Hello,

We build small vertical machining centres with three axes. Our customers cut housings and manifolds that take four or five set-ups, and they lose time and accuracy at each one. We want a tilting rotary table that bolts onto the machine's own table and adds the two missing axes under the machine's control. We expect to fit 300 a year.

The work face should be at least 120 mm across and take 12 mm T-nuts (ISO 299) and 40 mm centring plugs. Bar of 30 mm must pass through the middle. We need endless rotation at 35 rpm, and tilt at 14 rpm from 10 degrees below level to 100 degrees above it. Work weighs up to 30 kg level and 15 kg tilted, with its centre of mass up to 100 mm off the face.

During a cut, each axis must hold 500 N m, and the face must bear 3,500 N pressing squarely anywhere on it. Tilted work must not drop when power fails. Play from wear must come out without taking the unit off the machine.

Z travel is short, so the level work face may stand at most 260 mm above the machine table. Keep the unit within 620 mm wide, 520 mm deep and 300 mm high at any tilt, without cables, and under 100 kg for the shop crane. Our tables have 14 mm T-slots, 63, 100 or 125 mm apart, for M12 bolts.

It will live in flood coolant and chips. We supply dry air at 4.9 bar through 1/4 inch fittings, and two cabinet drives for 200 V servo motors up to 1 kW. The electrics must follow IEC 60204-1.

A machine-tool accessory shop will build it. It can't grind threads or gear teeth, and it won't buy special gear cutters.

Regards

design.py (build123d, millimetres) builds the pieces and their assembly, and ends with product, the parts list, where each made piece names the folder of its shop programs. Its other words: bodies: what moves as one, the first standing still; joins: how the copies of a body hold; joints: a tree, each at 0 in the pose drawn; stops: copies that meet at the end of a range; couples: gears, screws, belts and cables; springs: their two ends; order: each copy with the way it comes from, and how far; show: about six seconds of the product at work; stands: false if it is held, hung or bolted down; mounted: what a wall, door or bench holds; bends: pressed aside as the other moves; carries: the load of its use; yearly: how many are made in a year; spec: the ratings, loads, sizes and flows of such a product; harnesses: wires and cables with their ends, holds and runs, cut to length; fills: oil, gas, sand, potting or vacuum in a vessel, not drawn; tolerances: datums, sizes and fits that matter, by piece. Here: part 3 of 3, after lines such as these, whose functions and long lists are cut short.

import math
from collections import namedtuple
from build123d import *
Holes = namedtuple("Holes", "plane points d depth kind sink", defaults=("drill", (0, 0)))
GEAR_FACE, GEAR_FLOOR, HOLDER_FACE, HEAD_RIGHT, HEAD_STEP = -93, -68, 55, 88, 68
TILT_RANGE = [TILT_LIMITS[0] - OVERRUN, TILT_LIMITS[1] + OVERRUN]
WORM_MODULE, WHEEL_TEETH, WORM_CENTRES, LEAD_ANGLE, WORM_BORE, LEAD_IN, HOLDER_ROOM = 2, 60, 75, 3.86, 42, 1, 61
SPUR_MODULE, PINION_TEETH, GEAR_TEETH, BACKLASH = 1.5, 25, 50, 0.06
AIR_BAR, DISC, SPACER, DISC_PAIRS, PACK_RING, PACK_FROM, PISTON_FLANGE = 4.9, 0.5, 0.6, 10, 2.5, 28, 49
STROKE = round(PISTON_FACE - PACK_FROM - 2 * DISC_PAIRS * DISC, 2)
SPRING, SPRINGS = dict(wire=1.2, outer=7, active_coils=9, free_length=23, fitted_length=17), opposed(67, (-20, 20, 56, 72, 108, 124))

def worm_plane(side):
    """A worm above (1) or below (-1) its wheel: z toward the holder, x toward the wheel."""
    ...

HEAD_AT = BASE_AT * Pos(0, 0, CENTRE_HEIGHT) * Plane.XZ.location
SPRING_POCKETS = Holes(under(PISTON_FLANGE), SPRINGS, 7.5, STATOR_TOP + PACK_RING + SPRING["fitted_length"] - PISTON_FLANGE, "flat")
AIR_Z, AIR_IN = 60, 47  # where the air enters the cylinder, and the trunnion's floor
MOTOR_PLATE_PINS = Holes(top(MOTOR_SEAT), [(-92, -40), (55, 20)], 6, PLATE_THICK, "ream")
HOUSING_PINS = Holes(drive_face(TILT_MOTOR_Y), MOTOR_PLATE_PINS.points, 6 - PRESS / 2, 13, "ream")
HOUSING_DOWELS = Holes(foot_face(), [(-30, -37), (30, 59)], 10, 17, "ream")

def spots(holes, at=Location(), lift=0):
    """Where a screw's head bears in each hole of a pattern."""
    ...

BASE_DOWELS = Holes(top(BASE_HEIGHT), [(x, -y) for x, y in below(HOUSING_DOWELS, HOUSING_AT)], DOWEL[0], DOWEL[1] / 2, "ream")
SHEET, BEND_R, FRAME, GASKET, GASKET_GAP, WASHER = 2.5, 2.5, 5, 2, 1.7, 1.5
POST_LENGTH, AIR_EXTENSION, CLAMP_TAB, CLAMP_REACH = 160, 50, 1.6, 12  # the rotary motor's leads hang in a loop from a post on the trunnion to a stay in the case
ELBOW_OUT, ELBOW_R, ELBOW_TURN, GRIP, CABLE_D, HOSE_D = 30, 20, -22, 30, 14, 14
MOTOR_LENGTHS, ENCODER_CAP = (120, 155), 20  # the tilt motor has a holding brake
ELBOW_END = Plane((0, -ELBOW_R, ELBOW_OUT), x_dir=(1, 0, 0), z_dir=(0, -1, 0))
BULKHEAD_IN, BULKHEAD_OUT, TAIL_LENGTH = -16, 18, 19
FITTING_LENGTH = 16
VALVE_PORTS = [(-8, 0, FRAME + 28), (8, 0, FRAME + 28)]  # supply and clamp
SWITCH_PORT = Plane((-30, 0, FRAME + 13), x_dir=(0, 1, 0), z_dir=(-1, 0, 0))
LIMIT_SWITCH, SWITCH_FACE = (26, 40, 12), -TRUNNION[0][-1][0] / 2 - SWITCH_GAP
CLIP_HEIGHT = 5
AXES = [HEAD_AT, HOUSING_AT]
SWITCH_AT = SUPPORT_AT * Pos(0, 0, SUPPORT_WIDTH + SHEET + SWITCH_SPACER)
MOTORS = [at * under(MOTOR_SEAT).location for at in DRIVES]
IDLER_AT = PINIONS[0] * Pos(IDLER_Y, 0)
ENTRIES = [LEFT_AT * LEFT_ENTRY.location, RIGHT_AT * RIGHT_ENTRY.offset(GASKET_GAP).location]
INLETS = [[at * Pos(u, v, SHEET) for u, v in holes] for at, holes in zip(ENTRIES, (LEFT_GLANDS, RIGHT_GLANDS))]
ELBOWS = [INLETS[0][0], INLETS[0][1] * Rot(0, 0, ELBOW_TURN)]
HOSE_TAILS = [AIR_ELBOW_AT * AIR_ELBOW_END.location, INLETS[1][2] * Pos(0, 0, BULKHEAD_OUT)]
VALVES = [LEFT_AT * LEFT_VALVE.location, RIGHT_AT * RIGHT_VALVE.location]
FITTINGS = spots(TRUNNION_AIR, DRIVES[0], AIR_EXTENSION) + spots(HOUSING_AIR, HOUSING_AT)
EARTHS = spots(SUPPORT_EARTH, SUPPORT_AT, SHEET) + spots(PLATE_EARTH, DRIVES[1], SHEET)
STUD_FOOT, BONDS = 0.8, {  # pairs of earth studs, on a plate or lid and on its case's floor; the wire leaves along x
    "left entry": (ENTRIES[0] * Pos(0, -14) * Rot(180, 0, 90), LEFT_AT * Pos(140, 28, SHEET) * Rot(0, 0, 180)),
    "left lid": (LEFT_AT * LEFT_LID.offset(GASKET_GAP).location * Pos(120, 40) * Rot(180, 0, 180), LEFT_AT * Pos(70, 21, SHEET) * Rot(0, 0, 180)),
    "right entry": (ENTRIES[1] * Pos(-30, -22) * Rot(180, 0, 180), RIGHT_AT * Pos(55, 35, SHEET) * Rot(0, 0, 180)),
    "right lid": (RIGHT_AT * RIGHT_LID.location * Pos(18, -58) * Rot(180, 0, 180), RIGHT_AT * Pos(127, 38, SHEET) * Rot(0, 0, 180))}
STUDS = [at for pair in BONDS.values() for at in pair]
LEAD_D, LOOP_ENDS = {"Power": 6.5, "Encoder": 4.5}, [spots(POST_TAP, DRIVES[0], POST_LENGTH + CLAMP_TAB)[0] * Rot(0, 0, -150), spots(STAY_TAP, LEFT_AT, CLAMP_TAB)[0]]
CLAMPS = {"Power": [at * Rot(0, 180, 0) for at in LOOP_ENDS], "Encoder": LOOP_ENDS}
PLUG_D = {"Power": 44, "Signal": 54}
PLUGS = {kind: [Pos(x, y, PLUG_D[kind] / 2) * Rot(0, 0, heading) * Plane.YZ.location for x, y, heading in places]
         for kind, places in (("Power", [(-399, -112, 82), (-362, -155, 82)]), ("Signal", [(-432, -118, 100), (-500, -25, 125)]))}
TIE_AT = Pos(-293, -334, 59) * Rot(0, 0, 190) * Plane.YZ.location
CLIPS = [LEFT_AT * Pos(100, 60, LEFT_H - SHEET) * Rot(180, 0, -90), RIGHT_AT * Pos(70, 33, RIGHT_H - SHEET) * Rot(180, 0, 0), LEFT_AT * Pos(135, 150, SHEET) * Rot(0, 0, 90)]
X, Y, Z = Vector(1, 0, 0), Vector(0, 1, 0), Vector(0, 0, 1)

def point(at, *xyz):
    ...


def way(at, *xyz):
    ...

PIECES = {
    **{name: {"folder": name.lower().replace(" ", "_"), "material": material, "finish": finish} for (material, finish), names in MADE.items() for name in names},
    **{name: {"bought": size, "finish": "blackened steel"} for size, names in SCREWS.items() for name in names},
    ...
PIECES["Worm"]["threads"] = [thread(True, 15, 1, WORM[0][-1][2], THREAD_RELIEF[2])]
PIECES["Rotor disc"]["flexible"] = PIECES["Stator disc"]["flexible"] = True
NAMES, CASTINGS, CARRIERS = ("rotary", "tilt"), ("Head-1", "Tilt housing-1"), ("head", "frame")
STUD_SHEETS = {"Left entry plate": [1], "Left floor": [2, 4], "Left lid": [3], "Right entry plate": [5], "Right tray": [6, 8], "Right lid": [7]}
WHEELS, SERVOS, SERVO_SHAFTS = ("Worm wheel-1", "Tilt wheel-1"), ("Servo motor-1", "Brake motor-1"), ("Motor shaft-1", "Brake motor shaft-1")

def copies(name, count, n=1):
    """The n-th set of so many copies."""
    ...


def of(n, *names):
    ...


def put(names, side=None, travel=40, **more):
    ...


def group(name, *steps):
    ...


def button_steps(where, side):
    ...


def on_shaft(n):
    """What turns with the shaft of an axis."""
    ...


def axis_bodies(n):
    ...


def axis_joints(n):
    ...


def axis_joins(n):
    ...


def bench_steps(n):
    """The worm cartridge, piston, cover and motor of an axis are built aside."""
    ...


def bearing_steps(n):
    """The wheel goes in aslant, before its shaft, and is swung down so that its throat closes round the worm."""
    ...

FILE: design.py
def clamp_steps(n):
    layers = [copies(name, DISC_PAIRS + more, n) for name, more in (("Stator spacer", 1), ("Rotor disc", 0), ("Rotor spacer", -1), ("Stator disc", 0))]
    pack = [copy for k in range(DISC_PAIRS + 1) for layer in layers for copy in layer[k:k + 1]]
    return [put(names, way(AXES[n - 1], 0, 0, 1), 120) for names in (
        copies("Wheel screw", 4, n), f"Clamp plate-{n}", *pack, *of(n, "Rotor ring", "Stator ring"), copies("Rotor screw", 12, n), copies("Stator screw", 8, n),
        f"@piston {n}", f"@cover {n}", copies("Cover screw", 14, n))]


def earthed(sheet, *numbers):
    """A sheet with its earth studs welded on, and their washers and nuts."""
    return group(sheet.lower(), put(f"{sheet}-1"), *[put([f"{piece}-{k}" for k in numbers], way(STUDS[numbers[0] - 1], 0, 0, 1), 200) for piece in ("Earth stud", "Stud washer", "Stud nut")])


def entry_steps(n, plate, gland):
    out = way(ENTRIES[n - 1], 0, 0, 1)
    return [put(plate), put(f"Guard-{n}", out), put(copies(gland, 2) + [f"Bulkhead union-{n}"], out, 60), put(copies("Gland nut", 3, n), -out)]


def valve_steps(n):
    out = way(VALVES[n - 1], 0, 0, 1)
    return [put(f"Valve rail-{n}"), put(f"Solenoid valve-{n}", out), put(copies("Valve screw", 2, n), out), put(f"Pressure switch-{n}", way(VALVES[n - 1], -1, 0, 0))]


# Each wheel is clocked true within 0.01, each worm is set for backlash, and the support is clocked in line, before their screws are tightened; the oil goes in last
ORDER = [
    *bench_steps(1), *bench_steps(2),
    group("idler", put("Idler gear-1"), put("Needle bearing-1", X)),
    group("head", *bearing_steps(1), put("Spindle-1", Y, 130), *clamp_steps(1), put("Seal sleeve-1", -Y), put(copies("Sleeve screw", 8), -Y),
          put("Idler pin-1", -X), put("@idler", -X), put("Port O-ring-1", -X), put("Trunnion-1", -X), put(copies("Trunnion screw", 6), -X, 70),
          put("Air extension-1", -X, 70), put("Tube fitting-1", -X, 50), put("Tilt shaft-1", X), put(copies("Flange screw", 5), X), put("Stop pin-1", X),
          put("Filler plug-1", -Y), put(of(1, "Drain plug", "Sight glass"), -Z), put("Breather-1", Y), put(copies("Crown plug", 2), Z)),
    group("support", put("Ring support-1"), put("Support seal-1", X), put("Grease nipple-1", Y)),
    group("cradle", *bearing_steps(2), put(["Stop pin-2", "Stop pin-3"], -X), put("@head", -X, 150), *clamp_steps(2),
          put("Tilt gear-1", -Y), put("Gear washer-1", -Y), put("Gear screw-1", -Y), put("Tube fitting-2", -Y), put(of(1, "Plate dowel", "Plate diamond pin"), -Y),
          put("Motor plate-1", -Y), put(copies("Plate screw", 6), -Y), put("Oil plug-1", -Y), put(of(2, "Breather", "Sight glass"), Y),
          put("@support", -X, 60), put(of(1, "Support bearing inner", "Support bearing outer"), -X), put("Snap ring-1", -X)),
    group("valve 1", *valve_steps(1)),
    *[earthed(sheet, *numbers) for sheet, numbers in STUD_SHEETS.items()],
    group("left case", put("Left hood-1"), put(copies("Clinch nut", 8), path=[10 * Y, -200 * X]), put("Left wall-1", X, 60), put("Left frame-1", -X), put("@left floor", -Z),
          put("Cable stay-1", path=[20 * Z, -60 * X]), put("Exhaust vent-1", Y), put("Gland nut-7", path=[-25 * Y, 20 * Z, -90 * X])),
    group("right wall", put("Right wall-1"), put(copies("Clinch nut", 8, 2), X, 60)),
    group("right case", put("@right tray"), put("@right wall", Z, 200), put("Right frame-1", -Y), put("Right hood-1", Z, 200),
          put("Exhaust vent-2", -Z), put("Gland nut-8", path=[25 * Z, -130 * Y])),
    group("left entry", *entry_steps(1, "@left entry plate", "Elbow gland"), put("Air elbow-1", -Y), put("Hose tail-1", -Z, 12)),
    group("right entry", *entry_steps(2, "@right entry plate", "Straight gland"), put("Hose tail-2", -X)),
    group("valve 2", *valve_steps(2), put("@right lid", -Y), *button_steps("right valve", -Y), put("Label plate-1", -Y)),
    put("Base-1"), put(of(1, "Base dowel", "Base diamond pin"), Z), put("@cradle", Z), put(copies("Base screw", 8), -Z, 50),
    put("Side cover-1", X), put(copies("Side screw", 4), X),
    put("@motor 1", -X, 90), put(copies("Motor screw", 4), -X, 140), put("@motor 2", -Y, 60), put(copies("Motor screw", 4, 2), -Y, 170),
    put("@right case", -Y, 175), put(copies("Case washer", 4, 2), -Y, 230), put(copies("Case screw", 4, 2), -Y, 230),
    put("Entry gasket-1", -X), put("@right entry", -X), *button_steps("right entry", -X),
    put("@left case", -X, 140), *[put(names, -X, 210) for names in (copies("Case washer", 4), copies("Case screw", 4), copies("Switch spacer", 2), "Limit switch-1", copies("Switch screw", 2),
                                                                    "Cable post-1", copies("Power clamp", 2), copies("Encoder clamp", 2), copies("Loop screw", 2))],
    *[put(copy, side, 230) for n, side in ((1, -X), (2, -Y)) for copy in of(n, "Earth washer", "Earth screw")],
    put("Cable clip-1", path=[-25 * Z, -130 * X]), put("Cable clip-2", path=[-25 * Z, -60 * Y]), put("Cable clip-3", path=[25 * Z, -160 * X]),
    put("@valve 1", path=[-25 * Z, -60 * X]), *button_steps("left valve", Z),
    put("@left entry", -Y), *button_steps("left entry", -Y),
    put(copies("Power plug", 2) + copies("Signal plug", 2), Z), put("Cable tie-1", in_place="tied"),
    put("Lid gasket-1", -X, 15), put("@left lid", -X, 15), *button_steps("left lid", -X), put("@valve 2", -Y, 50), *button_steps("right lid", -Y),
    put("Faceplate-1", Y), put(copies("Faceplate screw", 8), Y), put(copies("Guide block", 2), -Z), put(copies("Guide screw", 2), -Z)]

# Wiring. A number is a free length; points lead the way. Outside, each cable runs in its gland's mesh grip and round to its plug.
GRIPS = [[at * ELBOW_END.location for at in ELBOWS], [at * Pos(0, 0, 8) for at in INLETS[1][:2]]]


def in_tie(seat, z=0):
    return {"at": point(TIE_AT, 0, seat * (CABLE_D + 0.5), z), "along": way(TIE_AT, 0, 0, 1)}


OUTSIDE = {  # the run in the mesh, the run on to the plug, and where they are held
    ("Power", 1): ([80], [400, (-295, -314, 45), (-400, -305, 30), (-420, -220, 24)], {"mesh": {"at": (-255, -300, 58), "along": (-0.62, -0.7, -0.35)}}),
    ("Signal", 1): ([194, (-208, -278, 72), (-245, -321, 48)], [385, (-420, -335, 25), (-455, -230, 24)], {"mesh": in_tie(-1, 20)}),
    ("Power", 2): ([345, (-134, -284, 104), (-240, -322, 76)], [305, (-385, -305, 55), (-388, -225, 35)], {"mesh": in_tie(1, 20)}),
    ("Signal", 2): ([156], [183, "tie", 575, (-440, -340, 50), (-490, -230, 30), (-475, -90, 22)],
                    {"mesh": {"at": (-124, -314, 114), "along": (-0.85, -0.2, -0.48)}, "tie": {"by": "Cable tie-1", **in_tie(0)}})}
INSIDE = {  # from the glands to each unit; air from the inlet to the valve, and on to the clamp
    1: {"earth": [310, (-240, -254, 155), (-240, -230, 161), (-200, -160, 90), (-170, -100, 50)],
        "motor": [195, (-240, -254, 155), (-240, -230, 161), (-248, -178, 190), (-257, -142, 192), "stay", 320, (-260, -115, 65), (-260, -45, 45), (-260, 5, 105), "post",
                  110, (-260, 32, 192), (-256, 8, 165)],
        "fork": [165, (-168, -254, 155), (-166, -230, 161)],
        "encoder": [270, (-168, -254, 155), (-166, -230, 161), (-185, -165, 190), (-245, -135, 203), "stay", 320, (-271, -115, 65), (-271, -45, 45), (-271, 5, 105), "post",
                    135, (-280, 26, 204), (-268, -8, 189)],
        "valve": [210, (-225, -90, 225), (-265, -20, 226)], "switch": [145, (-225, -150, 228), (-262, -195, 222)],
        "limit": [265, (-168, -254, 155), (-166, -230, 161), (-165, -175, 100), (-165, -125, 25), "floor", 82],
        "supply": [185, (-208, -150, 172), (-240, -112, 168), (-275, -113, 178)], "clamp": [300, (-265, -92, 172), (-230, -105, 120), (-215, -85, 85), (-200, -55, 135)]},
    2: {"earth": [190, (95, -225, 90), (110, -140, 78)], "motor": [160, (95, -260, 108), (135, -295, 118)], "fork": [130], "encoder": [165, (85, -288, 163), (138, -303, 156)],
        "valve": [150, (165, -255, 228), (205, -270, 232)], "switch": [235, (180, -295, 180), (183, -295, 85)], "supply": [240, (120, -240, 200), (195, -235, 190)],
        "clamp": [235, (232, -225, 205), (225, -170, 200)]}}
BOND_RUNS = {"left entry": [165, (-203, -205, 110), (-200, -200, 35)], "left lid": [185, (-285, -200, 85), (-280, -207, 25)], "right entry": [70, (62, -281, 72)], "right lid": [140, (115, -300, 85), (115, -275, 68)]}
POWER = [("U", "motor.1", "brown", 4), ("V", "motor.2", "black", 4), ("W", "motor.3", "grey", 4), ("PE", "motor.4", "green-yellow", 4), ("PE", "earth.1", "green-yellow", 4)]
BRAKE = [("BRAKE+", "motor.5", "red", 0.4), ("BRAKE-", "motor.6", "white", 0.4)]
ENCODER = [("+5V", "red"), ("0V", "black"), ("D+", "green"), ("D-", "yellow"), ("SCREEN", "clear")]
LIMIT = [("+24V", "brown"), ("GND", "blue"), ("IN RANGE", "black")]
SIGNALS = [("CLAMP", "valve.1", "orange"), ("COM", "valve.2", "blue"), ("+24V", "switch.1", "brown"), ("CLAMPED", "switch.2", "white"), ("GND", "switch.3", "grey"), ("RELEASED", "switch.4", "violet")]


def end(on, by, at, *xyz, out=(0, 0, 1), **more):
    return {"on": on, "by": by, "at": point(at, *xyz), "out": way(at, *out), **more}


def held(by, at, *xyz):
    return {"by": by, "at": point(at, *xyz), "along": way(at, 1, 0, 0)}


def bond(k, name):
    """The earth wire from a case's floor to its entry plate or lid."""
    ends = {to: end(f"Earth stud-{2 * k + j + 1}", "ring M5", at, 0, 0, STUD_FOOT + WASHER, out=(1, 0, 0), row=way(at, 0, 0, 1)) for j, (to, at) in enumerate(zip("ab", BONDS[name]))}
    return {"name": f"{name} earth", "after": "Cable tie-1", "ends": ends, "runs": [["a", *BOND_RUNS[name], "b"]], "wires": [["PE", "a.1", "b.1", "1.5 mm2 flex green-yellow"]]}


def cable_harness(kind, n, ends, holds, runs, wires, cable, inner=()):
    """A cable from its plug to the gland, where the jacket ends and its cores go on as wires and inner cables."""
    k = list(PLUG_D).index(kind)
    gland, grip = f"{('Elbow', 'Straight')[n - 1]} gland-{k + 1}", GRIPS[n - 1][k]
    to_mesh, to_plug, outside = OUTSIDE[kind, n]
    cores, cables = [(net, colour, amps) for net, _, _, colour, amps in wires], []
    for to, name, d, nets in inner:
        cables.append({"kind": name, "d": d, "from": "strip", "to": to, "cores": [[net, str(len(cores) + pin), str(pin), colour, 0.2] for pin, (net, colour) in enumerate(nets, 1)]})
        cores += [(net, colour, 0.2) for net, colour in nets]
    return {"name": f"{NAMES[n - 1]} {kind.lower()}", "after": "Cable tie-1",
            "ends": {**ends, "strip": {"on": gland, "by": "strip", "at": point(grip, 0, 0, 8), "along": way(grip, 0, 0, 1)},
                     "plug": end(f"{kind} plug-{n}", "mould", PLUGS[kind][n - 1], 0, 0, 0, out=(0, 0, -1))},
            "holds": {**holds, **outside, "gland": {"by": gland, "at": point(grip, 0, 0, 24), "along": way(grip, 0, 0, 1)}},
            "runs": [*runs, ["strip", 16, "gland"], {"via": ["gland", *to_mesh, "mesh"], "cover": "grey braid"}, ["mesh", *to_plug, "plug"]],
            "wires": [[net, f"strip.{pin}", to, f"{size} {colour}", amps] for pin, (net, to, size, colour, amps) in enumerate(wires, 1)],
            "cables": [{"kind": cable, "d": CABLE_D, "from": "plug", "to": "strip",  # the gland clamps the outer screen all round
                        "cores": [[net, str(pin), str(pin), colour, amps] for pin, (net, colour, amps) in enumerate(cores, 1)]}, *cables]}


def hose(name, a, b, run, kind, d):
    return {"name": name, "after": "Cable tie-1", "ends": {"a": a, "b": b}, "runs": [["a", *run, "b"]], "cables": [{"kind": kind, "d": d, "from": "a", "to": "b"}]}


HOSES = {1: ([395, (-210, -272, 115), (-240, -284, 84), (-296, -290, 66), (-380, -280, 40)], (-540, -270, 8), (1, 0, 0)),
         2: ([492, (-118, -285, 140), (-202, -310, 120), (-262, -303, 100), (-325, -305, 75)], (-405, -380, 8), (0.85, 0.45, 0.15))}


def axis_harnesses(n):
    name, motor, valve, inside, inlet = NAMES[n - 1], MOTORS[n - 1], VALVES[n - 1], INSIDE[n], INLETS[n - 1]
    servo, solenoid, back = SERVOS[n - 1], f"Solenoid valve-{n}", -MOTOR_LENGTHS[n - 1]
    lead, far, toward = HOSES[n]
    power = POWER + BRAKE * (n == 2)
    loops = {kind: {hold: held(f"{kind} clamp-{k + 1}", CLAMPS[kind][k], 0, CLAMP_REACH, CLAMP_TAB + d / 2) for k, hold in enumerate(("post", "stay")) if n == 1} for kind, d in LEAD_D.items()}
    ends = {"encoder": end(servo, "Micro-Fit 2x3", motor, 14, 14, back, out=(0, 0, -1), row=way(motor, 0, 1, 0)),
            "valve": end(solenoid, "JST XH 2", valve, 60, 0, FRAME + 13, out=(1, 0, 0), row=way(valve, 0, 1, 0)),
            "switch": end(f"Pressure switch-{n}", "JST PH 4", valve * SWITCH_PORT.location, 0, 0, 28, row=way(valve, 0, 1, 0))}
    holds = {"fork": held(f"Cable clip-{n}", CLIPS[n - 1], 0, 0, CLIP_HEIGHT), **loops["Encoder"]}
    inner = [("encoder", "5x0.14 screened twisted-pair robot cable", LEAD_D["Encoder"], ENCODER)]
    if n == 1:
        ends["limit"] = end("Limit switch-1", "M8 3", SWITCH_AT, 0, SWITCH_FACE - LIMIT_SWITCH[1], LIMIT_SWITCH[2] / 2, out=(0, -1, 0), exit=-Y)
        holds["floor"] = held("Cable clip-3", CLIPS[2], 0, 0, CLIP_HEIGHT)
        inner.append(("limit", "3x0.25 cable", 4.3, LIMIT))
    return [
        cable_harness("Power", n, {"motor": end(servo, f"Mini-Fit 2x{n + 1}", motor, -14, 0, back, out=(0, 0, -1), row=way(motor, 0, 1, 0)),
                                   "earth": end(f"Earth screw-{n}", "ring M5", EARTHS[n - 1], 0, 0, WASHER, out=(2 - n, n - 1, 0), row=way(EARTHS[n - 1], 0, 0, 1))}, loops["Power"],
                      [{"via": ["strip", *inside["motor"], "motor"], "cover": "sleeve"}, ["strip", *inside["earth"], "earth"]],
                      [(net, to, "0.75 mm2 flex", colour, amps) for net, to, colour, amps in power], f"{len(power)}x0.75 grey screened oil-resistant cable"),
        cable_harness("Signal", n, ends, holds, [["strip", *inside[to], to] for to in ("fork", *[to for to, *_ in inner])] + [{"via": ["fork", *inside[to], to], "cover": "sleeve"} for to in ("valve", "switch")],
                      [(net, to, "0.25 mm2 flex", colour, 0.2) for net, to, colour in SIGNALS], "14x0.25 grey screened twisted-pair oil-resistant cable", inner),
        hose(f"{name} air supply", end(f"Hose tail-{n}", "fitting", HOSE_TAILS[n - 1], 0, 0, TAIL_LENGTH), {"by": "open", "at": far, "out": toward}, lead, "red rubber air hose", HOSE_D),
        hose(f"{name} valve air", end(f"Bulkhead union-{n}", "fitting", inlet[2], 0, 0, BULKHEAD_IN, out=(0, 0, -1)), end(solenoid, "fitting", valve, *VALVE_PORTS[0]), inside["supply"], "blue PU hose", 4),
        hose(f"{name} clamp air", end(solenoid, "fitting", valve, *VALVE_PORTS[1]), end(f"Tube fitting-{n}", "fitting", FITTINGS[n - 1], 0, 0, FITTING_LENGTH), inside["clamp"], "blue PU hose", 4)]


def placed(*patterns):
    """Holes whose axes are held within 0.04."""
    return {"features": [{"at": spot.position, "d": h.d, "position": 0.04} for h in patterns for spot in spots(h, lift=-5)]}


WORM_SEATS = [Holes(worm_plane(side).offset(HOLDER_FACE), [(0, 0)], WORM_BORE, HOLDER_FACE - GEAR_FLOOR) for side in (1, -1)]
product = {
    "name": "Two-axis CNC tilting rotary table",
    "yearly": 300,
    "pieces": PIECES,
    "bodies": {
        "frame": ["Base-1"],
        "head": of(1, "Head", "Tilt shaft", "Trunnion", "Main bearing outer", "Retaining ring", "Front seal", "Clamp plate", "Cylinder cover", "Cover O-ring", "Hub O-ring",
                   "Rear seal", "Worm holder", "Holder cap", "Cap O-ring", "Ring O-ring", "Drain plug", "Holder O-ring", "Thrust bearing outer", "Worm bearing outer", "Idler pin", "Servo motor",
                   "Motor O-ring", "Support bearing inner", "Snap ring", "Stop pin", "Filler plug", "Tube fitting", "Port O-ring", "Stator ring", "Rim plug", "Breather",
                   "Sight glass", "Air extension", "Cable post", "Power clamp", "Encoder clamp", "Loop screw") + on_shaft(2)
        + [copy for name, count in (("Stator disc", DISC_PAIRS), ("Return spring", len(SPRINGS)), ("Stator screw", 8), ("Cover screw", 14), ("Ring screw", 8), ("Holder screw", 4),
                                    ("Flange screw", 5), ("Trunnion screw", 6), ("Motor screw", 4), ("Crown plug", 2), ("Push screw", 4), ("Stator spacer", DISC_PAIRS + 1)) for copy in copies(name, count)],
        "spindle": of(1, "Spindle", "Seal sleeve", "Faceplate") + on_shaft(1) + copies("Sleeve screw", 8) + copies("Faceplate screw", 8),
        "idler": of(1, "Idler gear", "Needle bearing"), **axis_bodies(1), **axis_bodies(2)},
    # Screws, set screws and lock nuts take thread lock. Metal faces that close oil in or coolant out (trunnion, motor plate, seal sleeve, side cover,
    # case seats, right lid, left entry plate) take liquid gasket, and plugs and fittings thread sealant. All come apart again and are not listed
    "joins": [
        *axis_joins(1), *axis_joins(2),
        *[[a, b, "press"] for a, b in (of(1, "Needle bearing", "Idler gear"), of(1, "Idler pin", "Head"), of(1, "Stop pin", "Head"), of(1, "Support seal", "Ring support"),
                                       of(1, "Support bearing inner", "Trunnion"), of(1, "Support bearing outer", "Ring support"))],
        *[[pin, "Tilt housing-1", "press"] for pin in ["Stop pin-2", "Stop pin-3", "Plate dowel-1", "Plate diamond pin-1"]],
        *[[pin, "Base-1", "press"] for pin in of(1, "Base dowel", "Base diamond pin")],
        *[[nut, sheet, "press"] for n, sheet in enumerate(("Left hood-1", "Right wall-1"), 1) for nut in copies("Clinch nut", 8, n)],
        # TIG seams, ground flush before the powder coat
        *[[f"Left {a}-1", f"Left {b}-1", "weld"] for a, b in (("wall", "hood"), ("frame", "hood"), ("floor", "hood"), ("floor", "wall"), ("floor", "frame"))],
        *[[f"Right {a}-1", f"Right {b}-1", "weld"] for a, b in (("wall", "tray"), ("frame", "tray"), ("frame", "wall"), ("hood", "tray"), ("hood", "wall"), ("hood", "frame"))],
        ["Guard-1", "Left entry plate-1", "weld"], ["Guard-2", "Right entry plate-1", "weld"], ["Cable stay-1", "Left floor-1", "weld"],
        *[[f"Earth stud-{k}", f"{sheet}-1", "weld"] for sheet, numbers in STUD_SHEETS.items() for k in numbers],
        ["Label plate-1", "Right lid-1", "glue"], ["Cable clip-1", "Left hood-1", "glue"], ["Cable clip-2", "Right hood-1", "glue"], ["Cable clip-3", "Left floor-1", "glue"]],
    "joints": [
        {"name": "tilt", "type": "hinge", "on": "frame", "moves": "head", "at": HEAD_AT.position, "axis": X, "range": TILT_RANGE},
        {"name": "rotary", "type": "hinge", "on": "head", "moves": "spindle", "at": HEAD_AT.position, "axis": Y},
        {"name": "idler", "type": "hinge", "on": "head", "moves": "idler", "at": IDLER_AT.position, "axis": X}, *axis_joints(1), *axis_joints(2)],
    "stops": [
        *[{"joint": "tilt", "at": a, "between": ["Stop pin-1", f"Stop pin-{k}"]} for k, a in enumerate(TILT_RANGE, 2)],
        *[{"joint": f"{name} clamp", "at": a, "between": [f"Piston-{n}", other]} for n, name in enumerate(NAMES, 1)
          for a, other in ((0, f"Cylinder cover-{n}"), (STROKE, f"Stator disc-{n * DISC_PAIRS}"))]],
    "couples": [
        {"follows": "idler", "drive": "rotary motor", "ratio": -1, "between": ["Idler gear-1", "Pinion-1"]},
        {"follows": "rotary worm", "drive": "idler", "ratio": -1, "between": ["Pinion-3", "Idler gear-1"]},
        {"follows": "tilt worm", "drive": "tilt motor", "ratio": -PINION_TEETH / GEAR_TEETH, "between": ["Tilt gear-1", "Pinion-2"]},
        *[{"follows": name, "drive": f"{name} worm", "ratio": -1 / WHEEL_TEETH, "between": [WHEELS[n - 1], f"Worm-{n}"]} for n, name in enumerate(NAMES, 1)]],
    "bends": [[f"{disc} disc-{n * DISC_PAIRS}", f"Piston-{n}"] for n in (1, 2) for disc in ("Stator", "Rotor")],
    "springs": [{"copy": copy, "from": [CARRIERS[n - 1], point(at, 0, 0, SPRING["fitted_length"])], "to": [f"{name} piston", at.position]} for n, name in enumerate(NAMES, 1)
                for copy, at in zip(copies("Return spring", len(SPRINGS), n), spots(SPRING_POCKETS, AXES[n - 1], -SPRING_POCKETS.depth))],
    "harnesses": [*axis_harnesses(1), *axis_harnesses(2), *[bond(k, name) for k, name in enumerate(BONDS)]],
    "order": ORDER,
    "show": [{"move": {"tilt motor": 10800}, "seconds": 2}, {"move": {"rotary motor": 8100}, "seconds": 1.5}, {"move": {"tilt motor": 5400, "rotary motor": 10800}, "seconds": 1.5},
             {"move": {"rotary clamp": STROKE, "tilt clamp": STROKE}, "seconds": 0.5}],
    "carries": [{"on": ["Faceplate-1"], "newtons": 350}],
    "fills": [{"in": copy, "of": "mineral oil", "litres": litres} for copy, litres in zip(CASTINGS, (0.39, 0.3))],
    "tolerances": {"Head": placed(WORM_SEATS[0]), "Tilt housing": placed(WORM_SEATS[1], HOUSING_PINS, HOUSING_DOWELS), "Motor plate": placed(MOTOR_PLATE_PINS), "Base": placed(BASE_DOWELS)},
    "stands": False,
    "mounted": ["Base-1"],
    # Fuses, the limit of 2.4 N m on motor torque, the tilt's soft limits and the clamp interlock are in the machine's own control
    "spec": {"mates": [["Faceplate-1", "T-slot 12"], ["Bulkhead union-1", "G1/4 port"], ["Bulkhead union-2", "G1/4 port"]], "volts": 200, "watts": 1500,
             "work": [{"drive": "tilt motor", "by": "motor", "out": "tilt", "travel": TILT_RANGE[1] - TILT_RANGE[0], "newtons": 100000, "rated": 2400}],
             "loads": [{"on": "Faceplate-1", "newtons": 3920, "way": -Y}, *[{"joint": name, "newton_metres": 152} for name in NAMES], *[{"in": copy, "bar": AIR_BAR} for copy in CASTINGS]],
             "flows": [{"of": "air", "bar": AIR_BAR, "in": point(fitting, 0, 0, 2), "out": point(at, -74.5, 0, AIR_Z), "bore": 1.2} for fitting, at in zip(FITTINGS, AXES)]},
}
